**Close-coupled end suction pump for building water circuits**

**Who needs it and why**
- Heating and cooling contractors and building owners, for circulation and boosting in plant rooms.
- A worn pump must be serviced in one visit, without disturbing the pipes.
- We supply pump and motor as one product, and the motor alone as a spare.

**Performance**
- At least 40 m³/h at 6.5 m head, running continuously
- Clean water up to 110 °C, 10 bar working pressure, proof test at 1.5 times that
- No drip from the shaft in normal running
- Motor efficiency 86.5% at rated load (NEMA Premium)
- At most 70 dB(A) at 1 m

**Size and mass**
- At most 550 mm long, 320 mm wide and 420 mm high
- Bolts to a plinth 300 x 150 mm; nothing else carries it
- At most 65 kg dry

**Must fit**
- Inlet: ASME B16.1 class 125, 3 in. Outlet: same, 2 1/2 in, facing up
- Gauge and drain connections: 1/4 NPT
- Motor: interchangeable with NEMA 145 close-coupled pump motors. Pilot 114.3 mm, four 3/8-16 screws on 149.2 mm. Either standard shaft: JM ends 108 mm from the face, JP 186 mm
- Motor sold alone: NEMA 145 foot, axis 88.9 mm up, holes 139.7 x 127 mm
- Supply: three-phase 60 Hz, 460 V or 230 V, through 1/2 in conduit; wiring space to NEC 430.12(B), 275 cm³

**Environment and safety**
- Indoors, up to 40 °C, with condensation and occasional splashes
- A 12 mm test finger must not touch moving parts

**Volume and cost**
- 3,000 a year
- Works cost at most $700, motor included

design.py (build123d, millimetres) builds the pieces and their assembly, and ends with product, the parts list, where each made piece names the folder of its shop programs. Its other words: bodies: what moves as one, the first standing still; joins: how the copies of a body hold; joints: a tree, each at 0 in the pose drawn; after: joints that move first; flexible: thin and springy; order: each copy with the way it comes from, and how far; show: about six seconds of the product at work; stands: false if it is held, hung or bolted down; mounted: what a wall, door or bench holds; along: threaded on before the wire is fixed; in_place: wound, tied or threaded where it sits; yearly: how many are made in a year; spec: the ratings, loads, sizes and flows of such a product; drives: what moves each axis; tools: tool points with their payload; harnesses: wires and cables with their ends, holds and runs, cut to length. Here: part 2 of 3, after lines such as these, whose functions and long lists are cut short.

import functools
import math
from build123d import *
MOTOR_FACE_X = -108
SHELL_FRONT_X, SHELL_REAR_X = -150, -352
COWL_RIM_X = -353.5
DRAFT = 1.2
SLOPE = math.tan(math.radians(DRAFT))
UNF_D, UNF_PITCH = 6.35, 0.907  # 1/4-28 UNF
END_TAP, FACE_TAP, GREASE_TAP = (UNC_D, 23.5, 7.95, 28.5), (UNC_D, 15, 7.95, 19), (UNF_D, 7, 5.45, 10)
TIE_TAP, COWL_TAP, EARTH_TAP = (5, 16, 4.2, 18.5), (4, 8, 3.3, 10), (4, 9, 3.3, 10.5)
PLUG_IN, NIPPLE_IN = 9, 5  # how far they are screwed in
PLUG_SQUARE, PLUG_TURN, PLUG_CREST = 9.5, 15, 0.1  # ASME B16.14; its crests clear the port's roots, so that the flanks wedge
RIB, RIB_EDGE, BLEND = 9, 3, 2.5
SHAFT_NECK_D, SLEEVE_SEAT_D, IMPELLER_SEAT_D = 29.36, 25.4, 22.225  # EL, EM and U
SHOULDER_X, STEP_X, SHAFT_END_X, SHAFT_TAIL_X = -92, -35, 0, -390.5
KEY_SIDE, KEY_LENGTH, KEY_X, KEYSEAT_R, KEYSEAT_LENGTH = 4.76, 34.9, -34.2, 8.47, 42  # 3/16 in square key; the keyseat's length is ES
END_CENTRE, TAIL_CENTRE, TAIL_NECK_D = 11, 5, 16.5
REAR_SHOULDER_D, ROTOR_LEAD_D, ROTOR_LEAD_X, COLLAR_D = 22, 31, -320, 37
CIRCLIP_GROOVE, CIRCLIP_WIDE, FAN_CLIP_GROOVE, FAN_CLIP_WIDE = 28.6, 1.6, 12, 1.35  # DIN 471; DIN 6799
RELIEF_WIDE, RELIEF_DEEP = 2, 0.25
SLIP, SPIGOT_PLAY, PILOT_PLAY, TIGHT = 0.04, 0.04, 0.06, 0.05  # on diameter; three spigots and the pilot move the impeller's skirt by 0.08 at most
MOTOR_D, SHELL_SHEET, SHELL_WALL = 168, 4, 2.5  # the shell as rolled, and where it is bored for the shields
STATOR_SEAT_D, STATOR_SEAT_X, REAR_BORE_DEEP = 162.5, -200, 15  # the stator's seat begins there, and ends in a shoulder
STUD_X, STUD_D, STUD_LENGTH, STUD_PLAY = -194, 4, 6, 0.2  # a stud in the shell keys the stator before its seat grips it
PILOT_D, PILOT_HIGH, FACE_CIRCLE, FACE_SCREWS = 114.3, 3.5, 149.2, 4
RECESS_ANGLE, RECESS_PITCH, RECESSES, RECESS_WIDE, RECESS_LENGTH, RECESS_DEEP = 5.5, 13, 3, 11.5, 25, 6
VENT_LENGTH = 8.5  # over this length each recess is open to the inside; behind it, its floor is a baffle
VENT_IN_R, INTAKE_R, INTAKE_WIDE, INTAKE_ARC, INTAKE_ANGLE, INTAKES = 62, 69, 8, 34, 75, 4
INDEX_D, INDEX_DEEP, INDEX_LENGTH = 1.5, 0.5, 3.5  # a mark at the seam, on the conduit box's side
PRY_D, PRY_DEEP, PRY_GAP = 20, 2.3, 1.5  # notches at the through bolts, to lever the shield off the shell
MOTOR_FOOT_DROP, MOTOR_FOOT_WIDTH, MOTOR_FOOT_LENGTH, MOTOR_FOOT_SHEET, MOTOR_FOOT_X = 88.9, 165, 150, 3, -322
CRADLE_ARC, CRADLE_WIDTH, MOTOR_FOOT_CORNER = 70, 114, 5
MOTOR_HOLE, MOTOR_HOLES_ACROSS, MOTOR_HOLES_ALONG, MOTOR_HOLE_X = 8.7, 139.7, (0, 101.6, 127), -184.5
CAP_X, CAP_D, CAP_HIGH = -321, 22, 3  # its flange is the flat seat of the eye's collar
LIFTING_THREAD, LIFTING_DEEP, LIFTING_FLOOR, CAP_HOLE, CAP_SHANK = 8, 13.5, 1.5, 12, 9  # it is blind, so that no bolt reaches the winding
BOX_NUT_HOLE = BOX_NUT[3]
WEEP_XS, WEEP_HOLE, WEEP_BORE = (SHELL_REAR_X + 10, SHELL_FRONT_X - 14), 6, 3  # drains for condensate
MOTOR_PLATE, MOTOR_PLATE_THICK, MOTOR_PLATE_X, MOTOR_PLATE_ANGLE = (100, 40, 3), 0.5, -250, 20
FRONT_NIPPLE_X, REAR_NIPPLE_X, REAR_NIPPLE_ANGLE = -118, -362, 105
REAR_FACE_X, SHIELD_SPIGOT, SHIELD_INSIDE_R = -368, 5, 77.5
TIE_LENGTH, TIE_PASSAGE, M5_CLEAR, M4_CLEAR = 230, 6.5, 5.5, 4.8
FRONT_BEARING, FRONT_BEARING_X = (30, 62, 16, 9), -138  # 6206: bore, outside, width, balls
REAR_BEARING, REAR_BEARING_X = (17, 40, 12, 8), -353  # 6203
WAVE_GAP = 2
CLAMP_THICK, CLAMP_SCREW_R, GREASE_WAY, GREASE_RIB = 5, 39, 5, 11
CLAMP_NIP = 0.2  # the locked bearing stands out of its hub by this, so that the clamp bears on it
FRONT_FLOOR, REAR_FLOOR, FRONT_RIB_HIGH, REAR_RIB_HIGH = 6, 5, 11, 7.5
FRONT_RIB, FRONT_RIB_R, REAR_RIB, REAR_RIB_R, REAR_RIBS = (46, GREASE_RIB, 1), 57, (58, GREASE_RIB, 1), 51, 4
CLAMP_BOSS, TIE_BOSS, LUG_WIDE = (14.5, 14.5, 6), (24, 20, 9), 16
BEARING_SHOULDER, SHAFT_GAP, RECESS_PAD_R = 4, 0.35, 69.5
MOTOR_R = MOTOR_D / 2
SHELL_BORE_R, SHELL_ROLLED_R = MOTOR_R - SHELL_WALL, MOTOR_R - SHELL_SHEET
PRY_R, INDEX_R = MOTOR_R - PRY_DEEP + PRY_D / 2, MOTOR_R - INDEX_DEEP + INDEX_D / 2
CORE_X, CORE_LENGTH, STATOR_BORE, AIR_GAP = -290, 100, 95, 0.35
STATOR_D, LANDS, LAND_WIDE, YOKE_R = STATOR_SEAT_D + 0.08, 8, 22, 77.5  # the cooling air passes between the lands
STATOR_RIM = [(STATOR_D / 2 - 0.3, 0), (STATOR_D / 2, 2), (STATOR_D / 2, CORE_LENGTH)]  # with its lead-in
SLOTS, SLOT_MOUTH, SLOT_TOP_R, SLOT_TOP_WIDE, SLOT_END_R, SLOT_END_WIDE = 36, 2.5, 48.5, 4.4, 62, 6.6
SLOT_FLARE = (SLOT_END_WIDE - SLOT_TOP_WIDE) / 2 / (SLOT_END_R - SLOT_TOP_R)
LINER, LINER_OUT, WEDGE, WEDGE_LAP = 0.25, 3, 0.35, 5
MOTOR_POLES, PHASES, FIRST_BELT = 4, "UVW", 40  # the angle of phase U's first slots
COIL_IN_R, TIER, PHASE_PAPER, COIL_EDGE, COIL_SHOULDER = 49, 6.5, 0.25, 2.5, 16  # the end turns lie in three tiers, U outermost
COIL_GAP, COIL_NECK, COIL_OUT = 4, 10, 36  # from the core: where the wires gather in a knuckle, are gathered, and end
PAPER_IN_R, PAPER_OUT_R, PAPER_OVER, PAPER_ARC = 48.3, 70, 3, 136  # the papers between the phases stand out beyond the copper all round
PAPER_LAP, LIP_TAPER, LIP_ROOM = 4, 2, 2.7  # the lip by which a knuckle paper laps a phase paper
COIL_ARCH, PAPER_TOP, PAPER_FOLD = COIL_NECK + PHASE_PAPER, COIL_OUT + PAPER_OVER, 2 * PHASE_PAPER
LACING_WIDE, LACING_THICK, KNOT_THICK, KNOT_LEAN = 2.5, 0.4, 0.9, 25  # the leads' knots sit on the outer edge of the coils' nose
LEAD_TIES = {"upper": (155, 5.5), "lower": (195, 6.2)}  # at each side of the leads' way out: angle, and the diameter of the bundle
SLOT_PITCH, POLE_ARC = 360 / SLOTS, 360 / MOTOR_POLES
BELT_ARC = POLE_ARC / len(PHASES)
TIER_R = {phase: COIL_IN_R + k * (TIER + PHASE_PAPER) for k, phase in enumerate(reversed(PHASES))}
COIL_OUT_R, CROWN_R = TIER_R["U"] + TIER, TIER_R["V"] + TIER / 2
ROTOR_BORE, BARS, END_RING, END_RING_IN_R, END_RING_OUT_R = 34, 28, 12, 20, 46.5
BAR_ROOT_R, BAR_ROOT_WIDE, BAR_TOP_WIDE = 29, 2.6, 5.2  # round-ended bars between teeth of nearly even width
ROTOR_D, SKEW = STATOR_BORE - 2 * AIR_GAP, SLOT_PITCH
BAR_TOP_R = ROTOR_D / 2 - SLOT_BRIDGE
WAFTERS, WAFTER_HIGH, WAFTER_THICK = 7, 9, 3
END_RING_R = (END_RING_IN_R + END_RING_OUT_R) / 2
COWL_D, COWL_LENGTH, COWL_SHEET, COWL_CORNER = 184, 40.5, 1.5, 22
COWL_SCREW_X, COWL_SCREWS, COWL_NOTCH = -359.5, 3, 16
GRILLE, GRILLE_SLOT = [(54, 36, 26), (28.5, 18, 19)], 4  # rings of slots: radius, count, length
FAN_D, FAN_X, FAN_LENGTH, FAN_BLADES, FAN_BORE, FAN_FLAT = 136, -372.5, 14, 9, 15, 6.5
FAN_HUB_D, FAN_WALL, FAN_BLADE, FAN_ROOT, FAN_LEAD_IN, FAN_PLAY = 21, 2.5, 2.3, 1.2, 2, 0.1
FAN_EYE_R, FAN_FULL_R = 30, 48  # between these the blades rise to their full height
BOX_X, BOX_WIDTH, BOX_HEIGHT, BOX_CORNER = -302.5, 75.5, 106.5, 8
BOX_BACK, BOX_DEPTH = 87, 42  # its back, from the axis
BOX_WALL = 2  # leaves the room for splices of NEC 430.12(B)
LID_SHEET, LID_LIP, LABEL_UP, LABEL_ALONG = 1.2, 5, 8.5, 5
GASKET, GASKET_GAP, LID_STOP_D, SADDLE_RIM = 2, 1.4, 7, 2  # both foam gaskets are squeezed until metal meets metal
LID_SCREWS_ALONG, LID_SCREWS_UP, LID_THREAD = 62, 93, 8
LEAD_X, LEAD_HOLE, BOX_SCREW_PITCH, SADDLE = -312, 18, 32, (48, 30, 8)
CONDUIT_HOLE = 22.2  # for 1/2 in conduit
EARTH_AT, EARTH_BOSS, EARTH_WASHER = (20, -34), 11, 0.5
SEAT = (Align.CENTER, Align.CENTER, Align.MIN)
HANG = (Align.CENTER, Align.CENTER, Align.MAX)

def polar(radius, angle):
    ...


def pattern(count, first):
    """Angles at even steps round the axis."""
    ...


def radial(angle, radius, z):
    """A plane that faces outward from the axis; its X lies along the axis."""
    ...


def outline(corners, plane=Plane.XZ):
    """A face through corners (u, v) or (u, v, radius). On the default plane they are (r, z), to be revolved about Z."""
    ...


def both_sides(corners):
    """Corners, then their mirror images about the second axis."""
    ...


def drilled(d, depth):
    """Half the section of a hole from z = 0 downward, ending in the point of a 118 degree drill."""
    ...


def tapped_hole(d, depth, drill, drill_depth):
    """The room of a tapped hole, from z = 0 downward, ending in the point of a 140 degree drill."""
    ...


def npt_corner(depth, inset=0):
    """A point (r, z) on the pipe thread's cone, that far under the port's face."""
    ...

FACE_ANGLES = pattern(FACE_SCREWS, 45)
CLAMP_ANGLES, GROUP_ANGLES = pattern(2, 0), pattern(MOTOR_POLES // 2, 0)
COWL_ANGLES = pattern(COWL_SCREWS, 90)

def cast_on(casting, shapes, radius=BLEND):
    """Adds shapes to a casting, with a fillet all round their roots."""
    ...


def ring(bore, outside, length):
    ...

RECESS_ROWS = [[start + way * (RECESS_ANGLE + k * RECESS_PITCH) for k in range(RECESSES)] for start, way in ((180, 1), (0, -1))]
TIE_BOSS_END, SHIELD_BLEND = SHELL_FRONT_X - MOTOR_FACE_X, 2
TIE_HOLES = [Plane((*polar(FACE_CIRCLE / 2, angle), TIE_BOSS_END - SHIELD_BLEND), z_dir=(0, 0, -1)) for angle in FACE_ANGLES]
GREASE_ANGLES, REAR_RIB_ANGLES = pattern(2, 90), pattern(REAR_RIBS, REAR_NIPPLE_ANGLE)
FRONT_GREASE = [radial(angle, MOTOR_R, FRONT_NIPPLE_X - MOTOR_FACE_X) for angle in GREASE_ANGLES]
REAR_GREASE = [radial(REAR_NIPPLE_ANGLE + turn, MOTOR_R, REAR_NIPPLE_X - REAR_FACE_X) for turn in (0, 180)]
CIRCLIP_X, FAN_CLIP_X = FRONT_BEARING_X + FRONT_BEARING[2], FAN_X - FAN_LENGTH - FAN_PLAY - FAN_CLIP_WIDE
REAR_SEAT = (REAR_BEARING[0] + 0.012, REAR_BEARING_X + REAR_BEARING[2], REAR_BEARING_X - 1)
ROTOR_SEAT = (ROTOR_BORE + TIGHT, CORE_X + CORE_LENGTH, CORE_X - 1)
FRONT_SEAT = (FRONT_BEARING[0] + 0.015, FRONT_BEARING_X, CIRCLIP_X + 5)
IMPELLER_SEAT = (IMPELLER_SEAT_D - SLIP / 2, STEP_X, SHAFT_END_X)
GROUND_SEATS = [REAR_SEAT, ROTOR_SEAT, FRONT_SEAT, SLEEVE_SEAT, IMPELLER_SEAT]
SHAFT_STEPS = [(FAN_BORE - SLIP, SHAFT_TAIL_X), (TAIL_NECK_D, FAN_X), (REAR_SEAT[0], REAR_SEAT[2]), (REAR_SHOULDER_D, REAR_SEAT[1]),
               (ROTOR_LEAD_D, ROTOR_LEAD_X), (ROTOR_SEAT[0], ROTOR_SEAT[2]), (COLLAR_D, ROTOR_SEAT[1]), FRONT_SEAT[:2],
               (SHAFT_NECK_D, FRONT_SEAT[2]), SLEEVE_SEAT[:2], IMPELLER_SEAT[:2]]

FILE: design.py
# Its grooves for the clips, and the reliefs at the ground shoulders: diameter, start and width
SHAFT_GROOVES = [(FAN_CLIP_GROOVE, FAN_CLIP_X, FAN_CLIP_WIDE), (CIRCLIP_GROOVE, CIRCLIP_X, CIRCLIP_WIDE),
                 *[(d - 2 * RELIEF_DEEP, shoulder - RELIEF_WIDE * (end < shoulder), RELIEF_WIDE) for d, shoulder, end in GROUND_SEATS]]


def stepped_shaft():
    corners = [(0, SHAFT_TAIL_X), (SHAFT_STEPS[0][0] / 2, SHAFT_TAIL_X)]
    for (before, _), (after, z) in zip(SHAFT_STEPS, SHAFT_STEPS[1:]):
        lead_in = 1.5 * (abs(after - before) < 1)  # onto the bearings' seats
        corners += [(before / 2, z - lead_in * (before < after)), (after / 2, z + lead_in * (after < before))]
    with BuildPart() as shaft:
        revolve(outline([*corners, (IMPELLER_SEAT[0] / 2, SHAFT_END_X), (0, SHAFT_END_X)], Plane.YZ), Axis.Z)
        rim = lambda z: shaft.edges().filter_by(GeomType.CIRCLE).filter_by_position(Axis.Z, z - 0.1, z + 0.1).sort_by(SortBy.RADIUS)[-1]
        chamfer([rim(z) for z in (SHAFT_TAIL_X, ROTOR_LEAD_X, ROTOR_SEAT[2], STEP_X, SHAFT_END_X)], 0.7)
        chamfer([rim(z) for z in (REAR_SEAT[1], ROTOR_SEAT[1], FRONT_SEAT[1], SHOULDER_X)], 0.3)
    return shaft.part


def make_shaft():
    """Motor and pump shaft in one. Its origin is the impeller end."""
    with BuildPart() as shaft:
        add(stepped_shaft())
        for d, start, width in SHAFT_GROOVES:
            with Locations((0, 0, start)):
                add(ring(d, d + 5, width), mode=Mode.SUBTRACT)
        with BuildSketch(radial(0, KEYSEAT_R, SHAFT_END_X)):
            SlotCenterToCenter(2 * KEYSEAT_LENGTH, KEY_SIDE)
        extrude(amount=KEY_SIDE, mode=Mode.SUBTRACT)
        with Locations((FAN_FLAT - SLIP / 2, 0, FAN_X)):  # flat that drives the fan
            Box(5, FAN_BORE, FAN_X - SHAFT_TAIL_X, align=(Align.MIN, Align.CENTER, Align.MAX), mode=Mode.SUBTRACT)
        add(tapped_hole(*END_TAP), mode=Mode.SUBTRACT)
        for mouth, z, way in ((END_CENTRE, SHAFT_END_X, -1), (TAIL_CENTRE, SHAFT_TAIL_X, 1)):  # 60 degree centres
            revolve(outline([(0, z), (mouth / 2, z), (0, z + way * mouth * math.cos(math.radians(30)))]), Axis.Z, mode=Mode.SUBTRACT)
    return shaft.part


def rotor_bars():
    """Skewed, in closed slots."""
    root, top = BAR_ROOT_WIDE / 2, BAR_TOP_WIDE / 2
    inner, outer = Vector(BAR_ROOT_R + root, 0), Vector(BAR_TOP_R - top, 0)
    flank = 90 + math.degrees(math.asin((top - root) / (outer - inner).length))
    with BuildSketch() as section:
        with BuildLine():
            head = CenterArc(outer, top, -flank, 2 * flank)
            foot = CenterArc(inner, root, flank, 360 - 2 * flank)
            Line(head @ 1, foot @ 0)
            Line(foot @ 1, head @ 0)
        make_face()
    bar = Solid.extrude_linear_with_rotation(section.face(), (0, 0, 0), (0, 0, CORE_LENGTH), SKEW)
    return [bar.rotate(Axis.Z, angle) for angle in pattern(BARS, 0)]


def rotor_stack(bore_stock, rim_stock):
    """The laminations, with that much stock in the bore and on the outside."""
    with BuildPart() as core:
        add(ring(ROTOR_BORE - 2 * bore_stock, ROTOR_D + 2 * rim_stock, CORE_LENGTH))
        add(rotor_bars(), mode=Mode.SUBTRACT)
    return core.part


def make_rotor_core():
    return rotor_stack(0, 0)


def make_rotor_cage():
    """Each end ring has blades that drive the air over the end turns."""
    with BuildPart() as end_ring:
        revolve(outline([(END_RING_IN_R, 0), (END_RING_OUT_R, 0), (END_RING_OUT_R - 0.5, END_RING, 1), (END_RING_IN_R + 0.5, END_RING, 1)]), Axis.Z)
        with BuildSketch(Plane.XY.offset(END_RING)):
            with PolarLocations(END_RING_R, WAFTERS):
                SlotOverall(END_RING_OUT_R - END_RING_IN_R - 6, WAFTER_THICK)
        extrude(amount=WAFTER_HIGH, taper=2)
        top = end_ring.faces().filter_by(Axis.Z).sort_by(Axis.Z)[1]
        fillet([edge for root in top.inner_wires() for edge in root.edges()], 0.8)
    with BuildPart() as cage:
        add([*rotor_bars(), end_ring.part.mirror(Plane.XY), end_ring.part.moved(Pos(0, 0, CORE_LENGTH))])
    return cage.part


def stator_slot(inset=0, top=SLOT_TOP_R, corner=0):
    """One slot on +X, from the radius top to its round end, inset from the iron."""
    near, far = SLOT_TOP_WIDE / 2 + SLOT_FLARE * (top - SLOT_TOP_R) - inset, SLOT_END_WIDE / 2 - inset
    with BuildSketch() as slot:
        with BuildLine():
            Polyline((SLOT_END_R, far), (top, near), (top, -near), (SLOT_END_R, -far))
            ThreePointArc((SLOT_END_R, -far), (SLOT_END_R + far, 0), (SLOT_END_R, far))
        make_face()
        if corner:
            fillet(slot.vertices().group_by(Axis.X)[0], corner)
    return slot.sketch


def stator_stack(rim):
    """The laminations, with their lands out to the profile rim."""
    with BuildPart() as core:
        with BuildSketch():
            Circle(YOKE_R)
            with PolarLocations(YOKE_R, LANDS):
                Rectangle(LAND_WIDE, LAND_WIDE)
            with Locations((YOKE_R, 0)):  # keyway for the shell's stud
                Rectangle(LAND_WIDE, STUD_D + STUD_PLAY, align=(Align.MIN, Align.CENTER), mode=Mode.SUBTRACT)
            Circle(STATOR_BORE / 2, mode=Mode.SUBTRACT)
            with PolarLocations(0, SLOTS):
                add(stator_slot(), mode=Mode.SUBTRACT)
            with PolarLocations(STATOR_BORE / 2, SLOTS):
                Rectangle(4, SLOT_MOUTH, mode=Mode.SUBTRACT)
            with PolarLocations(FACE_CIRCLE / 2, FACE_SCREWS, FACE_ANGLES[0]):  # the through bolts pass here
                Circle(TIE_PASSAGE / 2, mode=Mode.SUBTRACT)
        extrude(amount=CORE_LENGTH)
        revolve(outline([(0, 0), *rim, (0, CORE_LENGTH)]), Axis.Z, mode=Mode.INTERSECT)
    return core.part


def make_stator_core():
    return stator_stack(STATOR_RIM)


def make_slot_liner():
    with BuildPart() as liner:
        with BuildSketch():
            add(stator_slot())
            add(stator_slot(LINER), mode=Mode.SUBTRACT)
        extrude(amount=CORE_LENGTH + 2 * LINER_OUT)
    return liner.part


def wire_room():
    """What liner and wedge leave of a slot."""
    with BuildSketch() as room:
        add(stator_slot(LINER, SLOT_TOP_R + WEDGE_LAP))
        add(stator_slot(LINER + WEDGE, SLOT_TOP_R + WEDGE, WEDGE))
    return room.sketch


def make_slot_wedge():
    """A channel of film that caps the coil under the tooth tips; its legs lie inside the liner's."""
    with BuildPart() as wedge:
        with BuildSketch():
            add(stator_slot(LINER, corner=2 * WEDGE))
            add(wire_room(), mode=Mode.SUBTRACT)
        extrude(amount=CORE_LENGTH + 2 * LINER_OUT)
    return wedge.part


def sector(section, start, end):
    """A section (r, z), swept round the axis from one angle to another."""
    with BuildPart() as arc:
        revolve(outline(section, Plane.XZ.rotated((0, 0, start))), Axis.Z, end - start)
    return arc.part


def band(inner, outer, low, high, *corner):
    return [(r, z, *corner) for r, z in ((inner, low), (outer, low), (outer, high), (inner, high))]


def first_belt(phase):
    """The middle of that phase's first three slots; the phases lie 120 electrical degrees apart."""
    return FIRST_BELT + 2 * BELT_ARC * PHASES.index(phase)


def laps(phase):
    """The two angles at which that phase's end turns lie beside those of the next."""
    return pattern(2, first_belt(phase) + POLE_ARC - BELT_ARC / 2)


def end_turns(phase):
    """One end of a group of three concentric coils, standing on the core's face z = 0. It spans a pole:
    its arch lies on the papers over two knuckles of the other phases, and gives way to their lips."""
    inner, outer, half = TIER_R[phase], TIER_R[phase] + TIER, BELT_ARC / 2 - 2
    with BuildPart() as turns:
        add(sector(band(inner, outer, COIL_NECK - COIL_EDGE, COIL_OUT), -half, POLE_ARC + half))
        fillet(turns.edges().group_by(Axis.Z)[-1].filter_by(GeomType.LINE), COIL_SHOULDER)
        fillet([edge for edge in turns.edges() if edge.center().Z > COIL_NECK and edge.length > TIER + 0.1], COIL_EDGE)
        add(sector(band(inner - 1, outer + 1, 0, COIL_ARCH), half, POLE_ARC - half), mode=Mode.SUBTRACT)
        for flank, belt in ((outer, BELT_ARC), (inner, 2 * BELT_ARC)):
            room = band(flank - LIP_ROOM, flank + LIP_ROOM, 0, COIL_ARCH + PAPER_LAP + PHASE_PAPER)
            add(sector(room, belt - BELT_ARC + half, belt + BELT_ARC - half), mode=Mode.SUBTRACT)
        add([sector(band(COIL_IN_R, COIL_OUT_R, COIL_GAP, COIL_NECK, COIL_EDGE), belt - half, belt + half) for belt in (0, POLE_ARC)])
    return turns.part


def coil_group(phase):
    """The room that half a phase's wire fills: three concentric coils in six slots. The other half lies opposite."""
    start, turns = first_belt(phase), end_turns(phase)
    with BuildPart() as winding:
        with BuildSketch(Plane.XY.offset(-COIL_GAP)):
            for step in (-SLOT_PITCH, 0, SLOT_PITCH):
                with PolarLocations(0, 2, start + step, 2 * POLE_ARC):
                    add(wire_room())
        extrude(amount=CORE_LENGTH + 2 * COIL_GAP)
        add([turns.mirror(Plane.XY), turns.moved(Pos(0, 0, CORE_LENGTH))], rotation=(0, 0, start))
    return winding.part


def make_winding_u():
    return coil_group("U")


def make_winding_v():
    return coil_group("V")


def make_winding_w():
    return coil_group("W")


def phase_paper(phase):
    """It lies on the outside of that phase's tier, from the knuckles to past the nose, and is longer than a coil group.
    Its middle is on +X, and the core's face is z = 0."""
    inner = TIER_R[phase] + TIER
    return sector(band(inner, inner + PHASE_PAPER, COIL_ARCH, PAPER_TOP), -PAPER_ARC / 2, PAPER_ARC / 2)


def make_outer_phase_paper():
    return phase_paper("V")


def make_inner_phase_paper():
    return phase_paper("W")


def notch_edge(x):
    """Half the width of the notch in a knuckle paper's top, that far from the axis. The coil rises through it."""
    half = math.radians(BELT_ARC / 2)
    return x * math.tan(half) - (PAPER_FOLD + PHASE_PAPER) / math.cos(half)


def lip_root(phase, side):
    """Where a knuckle paper's lip begins to fold up, so that it touches the phase paper outside (side 1) or inside (-1) that phase's tier."""
    if side > 0:
        return TIER_R[phase] + TIER + PHASE_PAPER + PAPER_FOLD
    return polar(TIER_R[phase] - PHASE_PAPER, BELT_ARC / 2)[0] - PAPER_FOLD


def knuckle_paper(phase, side):
    """A cap for a knuckle of that phase, on the side where another phase crosses it. Its legs reach down between the slot liners
    to the core's face z = 0, and its lip laps the phase paper. Its middle is on +X."""
    t, root, clear = PHASE_PAPER, lip_root(phase, side), TIER_R[phase] - side * 3 * TIER
    back, wide, top = root - side * PAPER_FOLD, notch_edge(root) - PAPER_FOLD, COIL_ARCH + PAPER_LAP
    with BuildPart() as lip:
        extrude(outline([(root + side, COIL_NECK), (back, COIL_NECK, PAPER_FOLD), (back, top), (back + side * t, top),
                         (back + side * t, COIL_ARCH, t), (root + side, COIL_ARCH)]), wide, both=True)
        extrude(outline(both_sides([(wide, 0), (wide, COIL_ARCH + t), (wide - LIP_TAPER, top)]), Plane.YZ), YOKE_R, mode=Mode.INTERSECT)
    with BuildPart() as cap:
        section = [(0, 0), (0, COIL_ARCH, PAPER_FOLD), (-PAPER_IN_R, COIL_ARCH), (-PAPER_IN_R, COIL_NECK), (-t, COIL_NECK, t), (-t, 0)]
        extrude(outline(section, Plane.YZ.rotated((0, 0, BELT_ARC / 2))), YOKE_R)
        split(bisect_by=Plane.ZX)
        mirror(about=Plane.ZX)
        add(sector(band(PAPER_IN_R, PAPER_OUT_R, 0, top), -BELT_ARC, BELT_ARC), mode=Mode.INTERSECT)
        extrude(outline(both_sides([(notch_edge(x), x) for x in (root, clear)]), Plane.YX), -top, mode=Mode.SUBTRACT)
        add(lip.part)
    return cap.part


def make_knuckle_paper_u():
    return knuckle_paper("U", -1)


def make_outer_knuckle_paper_v():
    return knuckle_paper("V", 1)


def make_inner_knuckle_paper_v():
    return knuckle_paper("V", -1)


def make_knuckle_paper_w():
    return knuckle_paper("W", 1)


def hitch(phases, angle):
    """One turn of tape round a knuckle, the end turns of two phases, and their papers."""
    near, far = sorted(TIER_R[phase] for phase in phases)
    inner, outer = PAPER_IN_R + COIL_EDGE, PAPER_OUT_R - COIL_EDGE
    low, nose, top = COIL_GAP + COIL_EDGE, COIL_OUT - COIL_EDGE, PAPER_TOP - COIL_EDGE
    core = outline([(inner, low), (outer, low), (outer, COIL_ARCH), (far + TIER - COIL_EDGE, nose), (far, top), (near + TIER, top),
                    (near + COIL_EDGE, nose), (inner, COIL_ARCH)], Plane.XY)
    with BuildPart() as turn:
        with BuildSketch(Plane.XZ.rotated((0, 0, angle))):
            offset(core, COIL_EDGE + LACING_THICK)
            offset(core, COIL_EDGE, mode=Mode.SUBTRACT)
        extrude(amount=LACING_WIDE / 2, both=True)
    return turn.part


def tie_eye(bundle):
    """The middle (r, z) of a bundle of leads that is tied against the nose of phase V."""
    r, z = polar(COIL_EDGE + KNOT_THICK + bundle / 2, KNOT_LEAN)
    return TIER_R["V"] + TIER - COIL_EDGE + r, COIL_OUT - COIL_EDGE + z


def make_front_lacing():
    """Tape hitched round the end turns at each group of slots, and run on along their outside. The core's face is z = 0."""
    low = COIL_GAP + COIL_EDGE
    with BuildPart() as tape:
        revolve(outline(band(PAPER_OUT_R, PAPER_OUT_R + 2 * LACING_THICK, low, low + LACING_WIDE)), Axis.Z)
        add([hitch(pair, lap + step) for pair in ("UV", "VW", "WU") for lap in laps(pair[0]) for step in (-SLOT_PITCH, SLOT_PITCH)])
    return tape.part


def make_rear_lacing():
    """It has two more hitches, each knotted round a bundle of leads: they take the pull on all nine."""
    with BuildPart() as tape:
        add(make_front_lacing())
        for angle, bundle in LEAD_TIES.values():
            add(hitch("VW", angle))
            with BuildSketch(Plane.XZ.rotated((0, 0, angle))), Locations(tie_eye(bundle)):
                Circle(bundle / 2 + 2 * LACING_THICK)
                Circle(bundle / 2, mode=Mode.SUBTRACT)
            extrude(amount=LACING_WIDE / 2, both=True)
    return tape.part.mirror(Plane.XY)


def make_shell():
    """Its origin is the fan end. It is bored for both shields and the stator; what is left as rolled is the stator's stop."""
    length, stop, seat = (x - SHELL_REAR_X for x in (SHELL_FRONT_X, CORE_X, STATOR_SEAT_X))
    with BuildPart() as shell:
        add(ring(2 * SHELL_ROLLED_R, MOTOR_D, length))
        Cylinder(SHELL_BORE_R, REAR_BORE_DEEP, align=SEAT, mode=Mode.SUBTRACT)
        with Locations((0, 0, length)):
            CounterBoreHole(STATOR_SEAT_D / 2, SHELL_BORE_R, length - seat, length - stop)
        with BuildSketch(radial(0, MOTOR_R, STUD_X - SHELL_REAR_X)):
            Circle(STUD_D / 2)
        with BuildSketch(radial(180, MOTOR_R, LEAD_X - SHELL_REAR_X)):
            Circle(LEAD_HOLE / 2)
            with GridLocations(BOX_SCREW_PITCH, 0, 2, 1):
                Circle(BOX_NUT_HOLE / 2)
        with BuildSketch(radial(90, MOTOR_R, CAP_X - SHELL_REAR_X)):
            Circle(CAP_HOLE / 2)
        with BuildSketch(*[radial(270, MOTOR_R, x - SHELL_REAR_X) for x in WEEP_XS]):
            Circle(WEEP_HOLE / 2)
        extrude(amount=-6, mode=Mode.SUBTRACT)
    return shell.part


def make_motor_plate():
    """The motor's rating plate, curved to the shell, with its middle on +X."""
    with BuildPart() as plate:
        with BuildSketch(Plane.ZY):
            RectangleRounded(*MOTOR_PLATE)
        extrude(amount=MOTOR_D, dir=(1, 0, 0))
        Cylinder(MOTOR_R + MOTOR_PLATE_THICK, MOTOR_D, rotation=(0, 0, 180), mode=Mode.INTERSECT)
        Cylinder(MOTOR_R, MOTOR_D, rotation=(0, 0, 180), mode=Mode.SUBTRACT)
    return plate.part


def motor_foot_section(width):
    t, sole = MOTOR_FOOT_SHEET, -MOTOR_FOOT_DROP
    crest = polar(MOTOR_R + t / 2, CRADLE_ARC / 2 - 90)
    with BuildSketch() as section:
        with BuildLine() as middle:
            for way in (1, -1):
                Polyline((way * width / 2, sole + t / 2), (way * CRADLE_WIDTH / 2, sole + t / 2), (way * crest[0], crest[1]))
            ThreePointArc(crest, (0, -MOTOR_R - t / 2), (-crest[0], crest[1]))
            fillet(middle.vertices().sort_by(Axis.X)[1:-1], 1.5 * t)
            offset(amount=t / 2)
        make_face()
        Rectangle(width, 2 * MOTOR_D, mode=Mode.INTERSECT)
    return section.face()


def make_motor_foot():
    """A pressed cradle with a flange to each side. Its origin lies on the axis, at its fan end."""
    with BuildPart() as foot:
        extrude(motor_foot_section(MOTOR_FOOT_WIDTH), MOTOR_FOOT_LENGTH, dir=(0, 0, 1))
        uprights = foot.edges().filter_by(Axis.Y).group_by(Axis.X)
        fillet(uprights[0] + uprights[-1], MOTOR_FOOT_CORNER)
        with BuildSketch(radial(270, MOTOR_FOOT_DROP, MOTOR_HOLE_X - MOTOR_FOOT_X)):  # NEMA 143 and 145 holes
            with Locations(*[(-along, way * MOTOR_HOLES_ACROSS / 2) for along in MOTOR_HOLES_ALONG for way in (1, -1)]):
                Circle(MOTOR_HOLE / 2)
        extrude(amount=-MOTOR_FOOT_SHEET, mode=Mode.SUBTRACT)
    return foot.part


def bosses(plan, radius, angles, root, top):
    """Bosses or ribs round the axis, their plan a length, width and corner radius, drafted from the height root to the height top."""
    with BuildPart() as standing:
        with BuildSketch(Plane.XY.offset(root)):
            with PolarLocations(radius, len(angles), angles[0]):
                RectangleRounded(*plan)
        extrude(amount=top - root, taper=DRAFT)
        Cylinder(SHIELD_INSIDE_R + 2, 4 * abs(top), mode=Mode.INTERSECT)
    return standing.part


def shield_vents():
    """Three recesses low on each side of the pump-end shield, and the port that opens each row to the inside. The cover's flange roofs them."""
    with BuildPart() as recess:
        with BuildSketch(Plane((MOTOR_R, 0, PILOT_HIGH))):
            Rectangle(2 * RECESS_DEEP + 0.5, RECESS_WIDE + 0.5)
        extrude(amount=-RECESS_LENGTH - PILOT_HIGH, taper=DRAFT)
        fillet(recess.edges().filter_by_position(Axis.Z, -RECESS_LENGTH - 1, 0), 1.2)
    half = RECESSES * RECESS_PITCH / 2 - 1
    with BuildPart() as row:
        with BuildSketch(Plane.XY.offset(PILOT_HIGH)) as port:
            Circle(MOTOR_R - RECESS_DEEP + 2)
            Circle(VENT_IN_R, mode=Mode.SUBTRACT)
            Polygon((0, 0), polar(MOTOR_D, -half), polar(MOTOR_D, half), align=None, mode=Mode.INTERSECT)
            fillet(port.vertices(), 1.2)
        extrude(amount=-VENT_LENGTH - PILOT_HIGH, taper=DRAFT)
        with PolarLocations(0, RECESSES, -RECESS_PITCH * (RECESSES // 2), RECESSES * RECESS_PITCH):
            add(recess.part)
    return [row.part.rotate(Axis.Z, angles[RECESSES // 2]) for angles in RECESS_ROWS]


def recess_pad(middle):
    """The baffle behind a row of recesses: it keeps splashes and fingers from the winding. Its inside is."""
    face, top = RECESS_PAD_R, -RECESS_LENGTH - 4
    section = [(face - 6, 1 - FRONT_FLOOR), (face - 6, -FRONT_FLOOR), (face, -FRONT_FLOOR, 3), (face + 0.7, top, 4), (MOTOR_R, top - 18),
               (MOTOR_R, 1 - FRONT_FLOOR)]
    with BuildPart() as pad:
        extrude(outline(section, Plane.XZ.rotated((0, 0, middle))), MOTOR_R / 2, both=True)
        Cylinder(SHIELD_INSIDE_R + 2, MOTOR_D, mode=Mode.INTERSECT)
    return pad.part


def grease_room(seat, shoulder, floor, bore):
    """A hub's corners from the bearing's shoulder to the shaft's hole."""
    return [(seat, shoulder), (seat - BEARING_SHOULDER, shoulder), (seat - BEARING_SHOULDER - 0.5, floor, 2), (bore, floor)]


def front_shield_body():
    """Pump-end shield before it is drilled; the NEMA JM face is its z = 0."""
    joint = SHELL_FRONT_X - MOTOR_FACE_X
    end, hub_end, floor = joint - SHIELD_SPIGOT, FRONT_BEARING_X + CLAMP_NIP - MOTOR_FACE_X, -FRONT_FLOOR
    seat, shoulder, bore = FRONT_BEARING[1] / 2, CIRCLIP_X - MOTOR_FACE_X, SHAFT_NECK_D / 2 + SHAFT_GAP
    spigot, pilot = SHELL_BORE_R - SPIGOT_PLAY / 2, (PILOT_D - PILOT_PLAY) / 2
    # Inside: ribs for the grease ways, and bosses for the clamp screws, the face screws and the through bolts
    grease_ribs = bosses(FRONT_RIB, FRONT_RIB_R, GREASE_ANGLES, floor + 1, floor - FRONT_RIB_HIGH)
    clamp_bosses = bosses(CLAMP_BOSS, CLAMP_SCREW_R, CLAMP_ANGLES, floor + 1, hub_end)
    tie_bosses = bosses(TIE_BOSS, FACE_CIRCLE / 2 + 2, FACE_ANGLES, floor + 1, TIE_BOSS_END)
    with BuildPart() as shield:
        face = [(bore, 0), (pilot - 7, 0), (pilot - 6, PILOT_HIGH), (pilot - 0.5, PILOT_HIGH), (pilot, PILOT_HIGH - 0.5), (pilot, 0)]
        rim = [(MOTOR_R - 0.7, 0), (MOTOR_R, -0.7), (MOTOR_R, joint), (spigot, joint), (spigot, end + 0.7), (spigot - 0.7, end),
               (SHIELD_INSIDE_R, end), (SHIELD_INSIDE_R - 1, floor, 3)]
        hub = [(seat + 8, floor, 3), (seat + 7, hub_end), (seat + 0.5, hub_end), (seat, hub_end + 0.5), *grease_room(seat, shoulder, floor, bore)]
        revolve(outline(face + rim + hub, Plane.XZ.rotated((0, 0, 20))), Axis.Z)
        for shapes in (grease_ribs, clamp_bosses, tie_bosses):
            cast_on(shield, shapes, SHIELD_BLEND)
        add([recess_pad(row[RECESSES // 2]) for row in RECESS_ROWS])
        add(shield_vents(), mode=Mode.SUBTRACT)
    return shield.part


def grease_way_depth(bearing):
    return MOTOR_R - bearing[1] / 2 + 5


def grease_port(bearing):
    """The room of a nipple's thread and of the drilled way on to that bearing, from z = 0 downward."""
    with BuildPart() as port:
        add(tapped_hole(*GREASE_TAP))
        revolve(drilled(GREASE_WAY, grease_way_depth(bearing)), Axis.Z)
    return port.part


def make_front_shield():
    with BuildPart() as shield:
        add(front_shield_body())
        with PolarLocations(FACE_CIRCLE / 2, FACE_SCREWS, FACE_ANGLES[0]):
            add(tapped_hole(*FACE_TAP), mode=Mode.SUBTRACT)
        with Locations(*TIE_HOLES):
            add(tapped_hole(*TIE_TAP), mode=Mode.SUBTRACT)
        with PolarLocations(CLAMP_SCREW_R, len(CLAMP_ANGLES)):
            Hole(M5_CLEAR / 2)
        with Locations(*FRONT_GREASE):
            add(grease_port(FRONT_BEARING), mode=Mode.SUBTRACT)
        with Locations((0, 0, SHELL_FRONT_X - MOTOR_FACE_X)):
            with PolarLocations(PRY_R, FACE_SCREWS, FACE_ANGLES[0]):
                Cylinder(PRY_D / 2, PRY_GAP, align=SEAT, mode=Mode.SUBTRACT)
            with Locations((-INDEX_R, 0)):
                Cylinder(INDEX_D / 2, INDEX_LENGTH, align=SEAT, mode=Mode.SUBTRACT)
    return shield.part


def clamp_plan():
    with BuildSketch() as plan:
        Circle(FRONT_BEARING[1] / 2 + 7)
        SlotCenterToCenter(2 * CLAMP_SCREW_R, 16)
        fillet([corner for corner in plan.vertices() if 1 < abs(corner.Y) and abs(corner.X) < CLAMP_SCREW_R - 0.5], 2)
        Circle(FRONT_BEARING[1] / 2 - BEARING_SHOULDER, mode=Mode.SUBTRACT)
    return plan.face()


def make_bearing_clamp():
    with BuildPart() as clamp:
        extrude(clamp_plan(), CLAMP_THICK, dir=(0, 0, 1))
        with PolarLocations(CLAMP_SCREW_R, len(CLAMP_ANGLES)):
            Hole(2.5)  # M5
    return clamp.part


LUG_R, LUG_LENGTH = COWL_D / 2 - COWL_SHEET, SHELL_REAR_X - REAR_FACE_X
LUG_RIM = [(LUG_R - 1, 0), (LUG_R, 2), (LUG_R, LUG_LENGTH)]


def cowl_lugs(rim):
    """The lugs on the fan-end shield that carry the cowl, out to the profile rim."""
    with BuildPart() as lugs:
        with BuildSketch():
            with PolarLocations(MOTOR_R - 3, COWL_SCREWS, COWL_ANGLES[0]):
                Rectangle(LUG_WIDE, LUG_WIDE, align=(Align.MIN, Align.CENTER))
        extrude(amount=LUG_LENGTH, taper=DRAFT)
        revolve(outline([(0, 0), *rim, (0, LUG_LENGTH)]), Axis.Z, mode=Mode.INTERSECT)
    return lugs.part


def air_intakes():
    """Windows behind the fan's rim, through which a part of its air enters the motor."""
    with BuildPart() as windows:
        with BuildSketch(), PolarLocations(0, INTAKES, INTAKE_ANGLE):
            SlotArc(Edge.make_circle(INTAKE_R, start_angle=-INTAKE_ARC / 2, end_angle=INTAKE_ARC / 2), INTAKE_WIDE)
        extrude(amount=REAR_FLOOR + 1, taper=-2 * DRAFT)
    return windows.part

def rear_shield_body():
    """Fan-end shield before it is drilled; z = 0 is the face toward the fan."""
    joint, floor, seat, spigot = SHELL_REAR_X - REAR_FACE_X, REAR_FLOOR, REAR_BEARING[1] / 2, SHELL_BORE_R - SPIGOT_PLAY / 2
    end, shoulder, bore = joint + SHIELD_SPIGOT, REAR_BEARING_X - WAVE_GAP - REAR_FACE_X, TAIL_NECK_D / 2 + SHAFT_GAP
    hub_end = shoulder + WAVE_GAP + REAR_BEARING[2] + 1.5
    ribs = bosses(REAR_RIB, REAR_RIB_R, REAR_RIB_ANGLES, floor - 1, floor + REAR_RIB_HIGH)  # two carry the grease ways
    with BuildPart() as shield:
        rim = [(bore, 0), (MOTOR_R, 0), (MOTOR_R - joint * SLOPE, joint), (spigot, joint), (spigot, end - 0.7), (spigot - 0.7, end),
               (SHIELD_INSIDE_R, end), (SHIELD_INSIDE_R - 0.5, floor, 3)]
        hub = [(seat + 7, floor, 3), (seat + 6, hub_end, 1.5), (seat + 0.5, hub_end), (seat, hub_end - 0.5), *grease_room(seat, shoulder, floor, bore)]
        revolve(outline(rim + hub, Plane.XZ.rotated((0, 0, 60))), Axis.Z)
        add(cowl_lugs(LUG_RIM))
        fillet([root for root in shield.edges(Select.NEW) if abs((root % 0.5).Z) > 0.9], BLEND)
        cast_on(shield, ribs, SHIELD_BLEND)
        add(air_intakes(), mode=Mode.SUBTRACT)
    return shield.part


def make_rear_shield():
    with BuildPart() as shield:
        add(rear_shield_body())
        with PolarLocations(FACE_CIRCLE / 2, FACE_SCREWS, FACE_ANGLES[0]):
            Hole(M5_CLEAR / 2)
        with Locations(*[radial(angle, LUG_R, COWL_SCREW_X - REAR_FACE_X) for angle in COWL_ANGLES]):
            add(tapped_hole(*COWL_TAP), mode=Mode.SUBTRACT)
        with Locations(*REAR_GREASE):
            add(grease_port(REAR_BEARING), mode=Mode.SUBTRACT)
    return shield.part


def fan_bore():
    with BuildSketch() as bore:
        Circle(FAN_BORE / 2)
        split(bisect_by=Plane.YZ.offset(FAN_FLAT), keep=Keep.BOTTOM)
        fillet(bore.vertices(), FAN_ROOT)
    return bore.sketch


def fan_body():
    """Radial blades on a disc, so that it blows either way round; z = 0 faces the motor, and the blades stand toward -Z."""
    tip, hub, low = FAN_D / 2, FAN_HUB_D / 2, -FAN_LENGTH / 2
    with BuildPart() as blade:  # it is low near the hub, where the air comes in
        extrude(outline(both_sides([(FAN_BLADE / 2, 0), (FAN_BLADE / 2 - FAN_LENGTH * SLOPE, -FAN_LENGTH)]), Plane.YZ), tip)
        side = outline([(hub - 2, 0), (tip - 1.5, 0), (tip - 1.5 - FAN_LENGTH * SLOPE, -FAN_LENGTH, 2), (FAN_FULL_R, -FAN_LENGTH, 10),
                        (FAN_EYE_R, low, 10), (hub - 2, low)])
        extrude(side, FAN_BLADE, both=True, mode=Mode.INTERSECT)
    with BuildPart() as fan:
        revolve(outline([(0, 0), (tip, 0), (tip - 0.1, -FAN_WALL), (hub + 0.3, -FAN_WALL, 1.5), (hub, -FAN_LENGTH), (0, -FAN_LENGTH)]), Axis.Z)
        add([blade.part.rotate(Axis.Z, angle) for angle in pattern(FAN_BLADES, 180 / FAN_BLADES)])
        fillet(fan.edges(Select.NEW), FAN_ROOT)
        extrude(fan_bore(), -FAN_LENGTH, taper=-0.6, mode=Mode.SUBTRACT)
    return fan.part


def make_fan():
    with BuildPart() as fan:
        add(fan_body())
        revolve(drilled(FAN_BORE, FAN_LEAD_IN), Axis.Z, mode=Mode.SUBTRACT)  # a round lead-in before the flat
    return fan.part


def make_cowl():
    """A drawn cup; z = 0 is the outside of its grille."""
    r, t, base = COWL_D / 2, COWL_SHEET, COWL_RIM_X - COWL_LENGTH
    with BuildPart() as cowl:
        revolve(outline([(0, 0), (r, 0, COWL_CORNER), (r, COWL_LENGTH), (r - t, COWL_LENGTH), (r - t, t, COWL_CORNER - t), (0, t)]), Axis.Z)
        with BuildSketch():  # grille
            for radius, count, length in GRILLE:
                with PolarLocations(radius, count):
                    SlotOverall(length, GRILLE_SLOT)
        extrude(amount=t + 1, mode=Mode.SUBTRACT)
        with BuildSketch(*[radial(angle, r, COWL_SCREW_X - base) for angle in COWL_ANGLES]):
            Circle(M4_CLEAR / 2)
        extrude(amount=-3, mode=Mode.SUBTRACT)
        # A notch lets the grease gun onto the nipple
        with BuildSketch(*[radial(angle, r, COWL_LENGTH) for angle in GREASE_ANGLES]):
            with Locations((0, polar(r, REAR_NIPPLE_ANGLE)[0])):
                SlotCenterToCenter(2 * (COWL_RIM_X - REAR_NIPPLE_X), COWL_NOTCH)
        extrude(amount=-10, mode=Mode.SUBTRACT)
    return cowl.part


# The conduit box's own frame: z = 0 is its back, Z points away from the motor, X to the pump and Y up.
BOX_FRAME = radial(180, BOX_BACK, BOX_X)
LEAD_AT = LEAD_X - BOX_X
BOX_SCREW_SPOTS = [(LEAD_AT + way * BOX_SCREW_PITCH / 2, 0) for way in (-1, 1)]
LID_SCREW_SPOTS = [(a * LID_SCREWS_ALONG / 2, b * LID_SCREWS_UP / 2) for a in (-1, 1) for b in (-1, 1)]
LID_GASKET_OUTSIDE, LID_GASKET_WINDOW = (BOX_WIDTH - 1, BOX_HEIGHT - 1, BOX_CORNER - 0.5), (BOX_WIDTH - 12, BOX_HEIGHT - 12, 18)
BOX_GASKET = [SADDLE[0] - 2 * SADDLE_RIM, SADDLE[1] - 2 * SADDLE_RIM, SADDLE[2] - SADDLE_RIM]
BOX_TAPER, LID_PLAY = 1.5, 0.6
EARTH_Z, LID_Z = BOX_WALL + EARTH_BOSS, BOX_DEPTH + GASKET_GAP


def box_mouth():
    """The box's opening, with a lug in each corner."""
    with BuildSketch() as mouth:
        Rectangle(BOX_WIDTH - 2 * BOX_WALL, LID_SCREWS_UP - 9)
        Rectangle(LID_SCREWS_ALONG - 9, BOX_HEIGHT - 2 * BOX_WALL)
        fillet(mouth.vertices(), 3.5)
    return mouth.sketch


def motor_barrel(radius):
    """A cylinder about the motor's axis, in the box's frame."""
    return Solid.make_cylinder(radius, 2 * BOX_WIDTH, Plane((-BOX_WIDTH, 0, -BOX_BACK), x_dir=(0, 0, -1), z_dir=(1, 0, 0)))


def conduit_box_body():
    """As it leaves the die."""
    with BuildPart() as gasket_room:
        with BuildSketch(), Locations((LEAD_AT, 0)):
            RectangleRounded(*BOX_GASKET)
        extrude(amount=-6, taper=-2 * BOX_TAPER)
        add(motor_barrel(MOTOR_R + GASKET_GAP), mode=Mode.INTERSECT)
    with BuildPart() as box:
        with BuildSketch(Plane.XY.offset(BOX_DEPTH)):
            RectangleRounded(BOX_WIDTH, BOX_HEIGHT, BOX_CORNER)
        extrude(amount=-BOX_DEPTH, taper=BOX_TAPER)
        fillet(box.edges().group_by(Axis.Z)[0], 1.2)
        with BuildSketch():  # saddle on the shell
            with Locations((LEAD_AT, 0)):
                RectangleRounded(*SADDLE)
        extrude(amount=-6, taper=BOX_TAPER)
        fillet(box.faces().filter_by(Axis.Z).sort_by(Axis.Z)[1].inner_wires()[0].edges(), 0.8)
        add(motor_barrel(MOTOR_R), mode=Mode.SUBTRACT)
        add(gasket_room.part, mode=Mode.SUBTRACT)
        with BuildSketch(Plane.XY.offset(BOX_DEPTH)):
            add(box_mouth())
        extrude(amount=BOX_WALL - BOX_DEPTH, taper=BOX_TAPER, mode=Mode.SUBTRACT)
        fillet(box.edges().filter_by_position(Axis.Z, BOX_WALL - 0.1, BOX_WALL + 0.1), 1)
        with Locations((*EARTH_AT, EARTH_Z)):
            Cone(4.5, 4.2, EARTH_BOSS + 1, align=HANG)
        fillet(box.edges(Select.NEW), 0.8)
        with Locations(*LID_SCREW_SPOTS):  # the lugs are cored through, by pins that meet
            Cone(3.3, 2.6, LID_Z - LID_THREAD, align=SEAT, mode=Mode.SUBTRACT)
        with Locations(*[(*spot, LID_Z) for spot in LID_SCREW_SPOTS]):
            Cone(LID_STOP_D / 2, LID_STOP_D / 2 - 0.1, GASKET_GAP, align=HANG)
            Cone(1.35, 1.55, LID_THREAD, align=HANG, mode=Mode.SUBTRACT)
        with Locations((LEAD_AT, 0, BOX_WALL)):
            Cone(LEAD_HOLE / 2 + 0.3, LEAD_HOLE / 2, 6, align=HANG, mode=Mode.SUBTRACT)
    return box.part


def make_conduit_box():
    with BuildPart() as box:
        add(conduit_box_body())
        with Locations((*EARTH_AT, EARTH_Z)):
            add(tapped_hole(*EARTH_TAP), mode=Mode.SUBTRACT)
        with Locations(*BOX_SCREW_SPOTS):
            Hole(M5_CLEAR / 2)
        with Locations(*[(*spot, LID_Z) for spot in LID_SCREW_SPOTS]):
            Cylinder(2, LID_THREAD, align=HANG, mode=Mode.SUBTRACT)  # M4
        with BuildSketch(Plane.XZ.offset(BOX_HEIGHT / 2)):
            with Locations((0, BOX_DEPTH / 2)):
                Circle(CONDUIT_HOLE / 2)
        extrude(amount=-6, mode=Mode.SUBTRACT)
    return box.part


def make_box_gasket():
    with BuildPart() as gasket:
        with BuildSketch():
            with Locations((LEAD_AT, 0)):
                RectangleRounded(*BOX_GASKET)
                Circle(LEAD_HOLE / 2, mode=Mode.SUBTRACT)
            with Locations(*BOX_SCREW_SPOTS):
                Circle(M5_CLEAR / 2, mode=Mode.SUBTRACT)
        extrude(amount=-10)
        add(motor_barrel(MOTOR_R + GASKET), mode=Mode.INTERSECT)
        add(motor_barrel(MOTOR_R), mode=Mode.SUBTRACT)
    return gasket.part


def make_lid_gasket():
    with BuildPart() as gasket:
        with BuildSketch():
            RectangleRounded(*LID_GASKET_OUTSIDE)
            RectangleRounded(*LID_GASKET_WINDOW, mode=Mode.SUBTRACT)
            with Locations(*LID_SCREW_SPOTS):
                Circle(LID_STOP_D / 2, mode=Mode.SUBTRACT)
        extrude(amount=GASKET)
    return gasket.part


def lid_pan(skin, deep):
    """The room inside the lid, down to that depth, grown by skin."""
    grow = LID_PLAY + skin
    with BuildPart() as pan:
        with BuildSketch(Plane.XY.offset(-deep)):
            RectangleRounded(BOX_WIDTH + 2 * grow, BOX_HEIGHT + 2 * grow, BOX_CORNER + grow)
        extrude(amount=deep + skin)
        fillet(pan.edges().group_by(Axis.Z)[-1], 2 * LID_SHEET + skin)
    return pan.part


def make_box_lid():
    """A shallow pressing; z = 0 lies on the gasket."""
    with BuildPart() as lid:
        add(lid_pan(LID_SHEET, LID_LIP))
        add(lid_pan(0, LID_LIP), mode=Mode.SUBTRACT)
        with Locations(*LID_SCREW_SPOTS):
            Hole(M4_CLEAR / 2)
    return lid.part


# ---------------------------------------------------------------- Bought parts


def shank(d, length):
    return outline([(0, 0), (d / 2, 0), (d / 2, 0.5 - length), (d / 2 - 0.5, -length), (0, -length)])


def make_hex_screw(d, length, flats, head):
    with BuildPart() as screw:
        with BuildSketch():
            RegularPolygon(flats / 2, 6, major_radius=False)
        extrude(amount=head)
        revolve(outline([(0, 0), (0.6 * flats, 0), (0.6 * flats, head - 0.08 * flats), (0.47 * flats, head), (0, head)]), Axis.Z, mode=Mode.INTERSECT)
        revolve(shank(d, length), Axis.Z)
    return screw.part


def make_slotted_screw(d, length):
    """Slotted hexagon washer head."""
    with BuildPart() as screw:
        add(make_hex_screw(d, length, 7, 4))
        Cylinder(4.4, 0.9, align=SEAT)
        with Locations((0, 0, 4)):
            Box(10, 1.2, 1.7, align=HANG, mode=Mode.SUBTRACT)
    return screw.part


def make_pan_screw(d, length, head_d, head):
    with BuildPart() as screw:
        revolve(outline([(0, 0), (head_d / 2, 0), (head_d / 2, head, head / 2), (0, head)]), Axis.Z)
        revolve(shank(d, length), Axis.Z)
        with BuildSketch(Plane.XY.offset(head)):
            Rectangle(d, d / 5)
            Rectangle(d / 5, d)
        extrude(amount=-0.6 * head, mode=Mode.SUBTRACT)
    return screw.part


def make_socket_screw(d, length, head_d, key):
    with BuildPart() as screw:
        Cylinder(head_d / 2, d, align=SEAT)
        chamfer(screw.edges().sort_by(Axis.Z)[-1], 0.4)
        revolve(shank(d, length), Axis.Z)
        with BuildSketch(Plane.XY.offset(d)):
            RegularPolygon(key / 2, 6, major_radius=False)
        extrude(amount=-0.55 * d, mode=Mode.SUBTRACT)
    return screw.part


def make_pipe_plug():
    """Square head and taper thread; z = 0 is the face of its boss."""
    with BuildPart() as plug:
        Box(PLUG_SQUARE, PLUG_SQUARE, 12.5, rotation=(0, 0, PLUG_TURN), align=SEAT)
        fillet(plug.edges(), 1)
        revolve(outline([(0, 3.5), npt_corner(-3.5, 1), npt_corner(-2, PLUG_CREST), npt_corner(PLUG_IN - 0.7, PLUG_CREST), npt_corner(PLUG_IN, 0.8),
                         (0, -PLUG_IN)]), Axis.Z)
    return plug.part


def make_grease_nipple():
    with BuildPart() as nipple:
        add(make_hex_screw(UNF_D, NIPPLE_IN, 7.1, 2.5))
        revolve(outline([(0, 2.5), (3.1, 2.5), (2.2, 5.3, 1), (3, 7.3, 1.5), (1.8, 9.2), (0, 9.2)]), Axis.Z)
    return nipple.part


def make_nipple_cap():
    with BuildPart() as cap:
        revolve(outline([(2.7, 4), (4.2, 4), (4.2, 10.2, 2.5), (0, 10.2), (0, 9.2), (1.9, 9.2), (2.7, 7.8)]), Axis.Z)
    return cap.part


def make_relief_plug():
    with BuildPart() as plug:
        revolve(outline([(0, 0), (6.3, 0), (5.8, 6.5, 5), (0, 6.5)]), Axis.Z)
        revolve(shank(UNF_D, NIPPLE_IN), Axis.Z)
        with Locations((0, 0, 6.5)):
            Box(14, 1.4, 1.8, align=HANG, mode=Mode.SUBTRACT)
    return plug.part


def make_hole_plug(hole, head_d, head, wall):
    """Its barbed fingers catch behind the wall."""
    r, tip = hole / 2, -wall - 3
    with BuildPart() as plug:
        revolve(outline([(0, head), (head_d / 2, head, 0.9 * head), (head_d / 2, 0), (r - 0.05, 0), (r - 0.05, -wall), (r + 0.35, -wall - 0.2),
                         (r - 0.4, tip), (r - 0.8, tip), (r - 0.6, 0), (0, 0)]), Axis.Z)
        with PolarLocations(r, 8, 22.5):
            Box(3, 1.2, -tip, align=HANG, mode=Mode.SUBTRACT)
    return plug.part


def make_weld_nut(thread, flats, high, collar, collar_high):
    """z = 0 is the face that is welded; its collar stands in the shell's hole."""
    with BuildPart() as nut:
        with BuildSketch():
            RegularPolygon(flats / 2, 6, major_radius=False)
        extrude(amount=-high)
        Cylinder(collar / 2 - 0.05, collar_high, align=SEAT)
        Hole(thread / 2)
    return nut.part


def make_stator_stud():
    """Round head; its grooves stand a little over its size."""
    with BuildPart() as stud:
        revolve(outline([(0, 0), (3.5, 0), (3.5, 2.4, 2.2), (0, 2.4)]), Axis.Z)
        revolve(shank(STUD_D + TIGHT, STUD_LENGTH), Axis.Z)
    return stud.part


def make_lifting_nut():
    """Flanged and closed at its inner end; z = 0 is the underside of the flange."""
    floor, r = CAP_HIGH - LIFTING_DEEP, CAP_HOLE / 2 - 0.05
    with BuildPart() as nut:
        revolve(outline([(0, floor), (LIFTING_THREAD / 2, floor), (LIFTING_THREAD / 2, CAP_HIGH), (CAP_D / 2, CAP_HIGH, 1), (CAP_D / 2, 0), (r, 0),
                         (r, floor - LIFTING_FLOOR, 1), (0, floor - LIFTING_FLOOR)]), Axis.Z)
    return nut.part


def make_shell_cap():
    """It keeps the lifting nut's thread clean, and lies flush with its flange."""
    with BuildPart() as cap:
        revolve(shank(LIFTING_THREAD, CAP_SHANK), Axis.Z)
        Box(LIFTING_THREAD - 2, 1.2, 2, align=HANG, mode=Mode.SUBTRACT)
    return cap.part


def make_weep_plug():
    """Condensate runs out through its bore."""
    r = WEEP_HOLE / 2 + 0.2
    with BuildPart() as plug:
        revolve(outline([(0, 1.5), (r + 2, 1.5, 1), (r + 2, 0), (r, 0), (r, -SHELL_WALL), (r + 0.5, -SHELL_WALL - 0.2),
                         (r - 0.7, -SHELL_WALL - 2), (0, -SHELL_WALL - 2)]), Axis.Z)
        Hole(WEEP_BORE / 2)
        with Locations((0, 0, -SHELL_WALL)):  # slit down to the shell's bore, so that no puddle stays
            Box(2 * WEEP_HOLE, WEEP_BORE / 2, SHELL_WALL, align=HANG, mode=Mode.SUBTRACT)
    return plug.part


def make_v_ring(shaft, section, width):
    """It grips the shaft, and its lip runs on the face z = 0."""
    r, grip = shaft / 2, shaft / 2 - 0.35
    corners = [(grip, width), (grip, 0.4 * width), (r + section - 0.4, -0.15), (r + section, 0.35), (r + 0.3 * section, 0.42 * width),
               (r + section, 0.46 * width), (r + 0.7 * section, width)]
    with BuildPart() as seal:
        revolve(outline(corners), Axis.Z)
    return seal.part


def make_bearing_rings(bore, outside, width, balls):
    """The inner ring with its balls and cage, and the outer ring with a shield at z = 0, which keeps the grease from the winding."""
    pitch, ball = (bore + outside) / 2, 0.29 * (outside - bore)
    inner_land, outer_land = pitch - 0.62 * ball, pitch + 0.62 * ball
    with BuildPart() as inner:
        revolve(outline(band(bore / 2, inner_land / 2, 0, width, 0.6)), Axis.Z)
        with Locations((0, 0, width / 2)):
            Torus(pitch / 2, ball / 2, mode=Mode.SUBTRACT)
            add(ring(pitch - 0.3 * ball, pitch + 0.3 * ball, 1).moved(Pos(0, 0, -0.5)))
            with PolarLocations(pitch / 2, balls, 180 / balls):
                Sphere(ball / 2 + 0.15, rotation=(0, 90, 0))
    with BuildPart() as outer:
        revolve(outline(band(outer_land / 2, outside / 2, 0, width, 0.6)), Axis.Z)
        with Locations((0, 0, width / 2)):
            Torus(pitch / 2, ball / 2 + 0.2, mode=Mode.SUBTRACT)
        with Locations((0, 0, 0.8)):
            add(ring(inner_land + 0.6, outer_land, 0.4))
    return inner.part, outer.part


def make_o_ring(bore, cord):
    with BuildPart() as seal:
        Torus((bore + cord) / 2, cord / 2)
    return seal.part


def make_clip(groove, outside, thick, mouth):
    with BuildPart() as clip:
        add(ring(groove, outside, thick))
        Box(outside, mouth, thick, align=(Align.MIN, Align.CENTER, Align.MIN), mode=Mode.SUBTRACT)
    return clip.part


def make_wave_washer():
    """Three waves, drawn 0.2 higher than its gap at each side."""
    strip, rise = 0.4, WAVE_GAP / 2
    waves = [Edge.make_spline([Vector(*polar(r, a), rise - strip / 2 + rise * math.cos(math.radians(3 * a))) for a in pattern(24, 0)], periodic=True)
             for r in (16.5, 19.6)]
    with BuildPart() as washer:
        add(Solid.extrude(Face.make_surface_from_curves(*waves), (0, 0, strip)))
    return washer.part


def make_key():
    with BuildPart() as key:
        with BuildSketch():
            SlotOverall(KEY_LENGTH, KEY_SIDE)
        extrude(amount=KEY_SIDE)
    return key.part
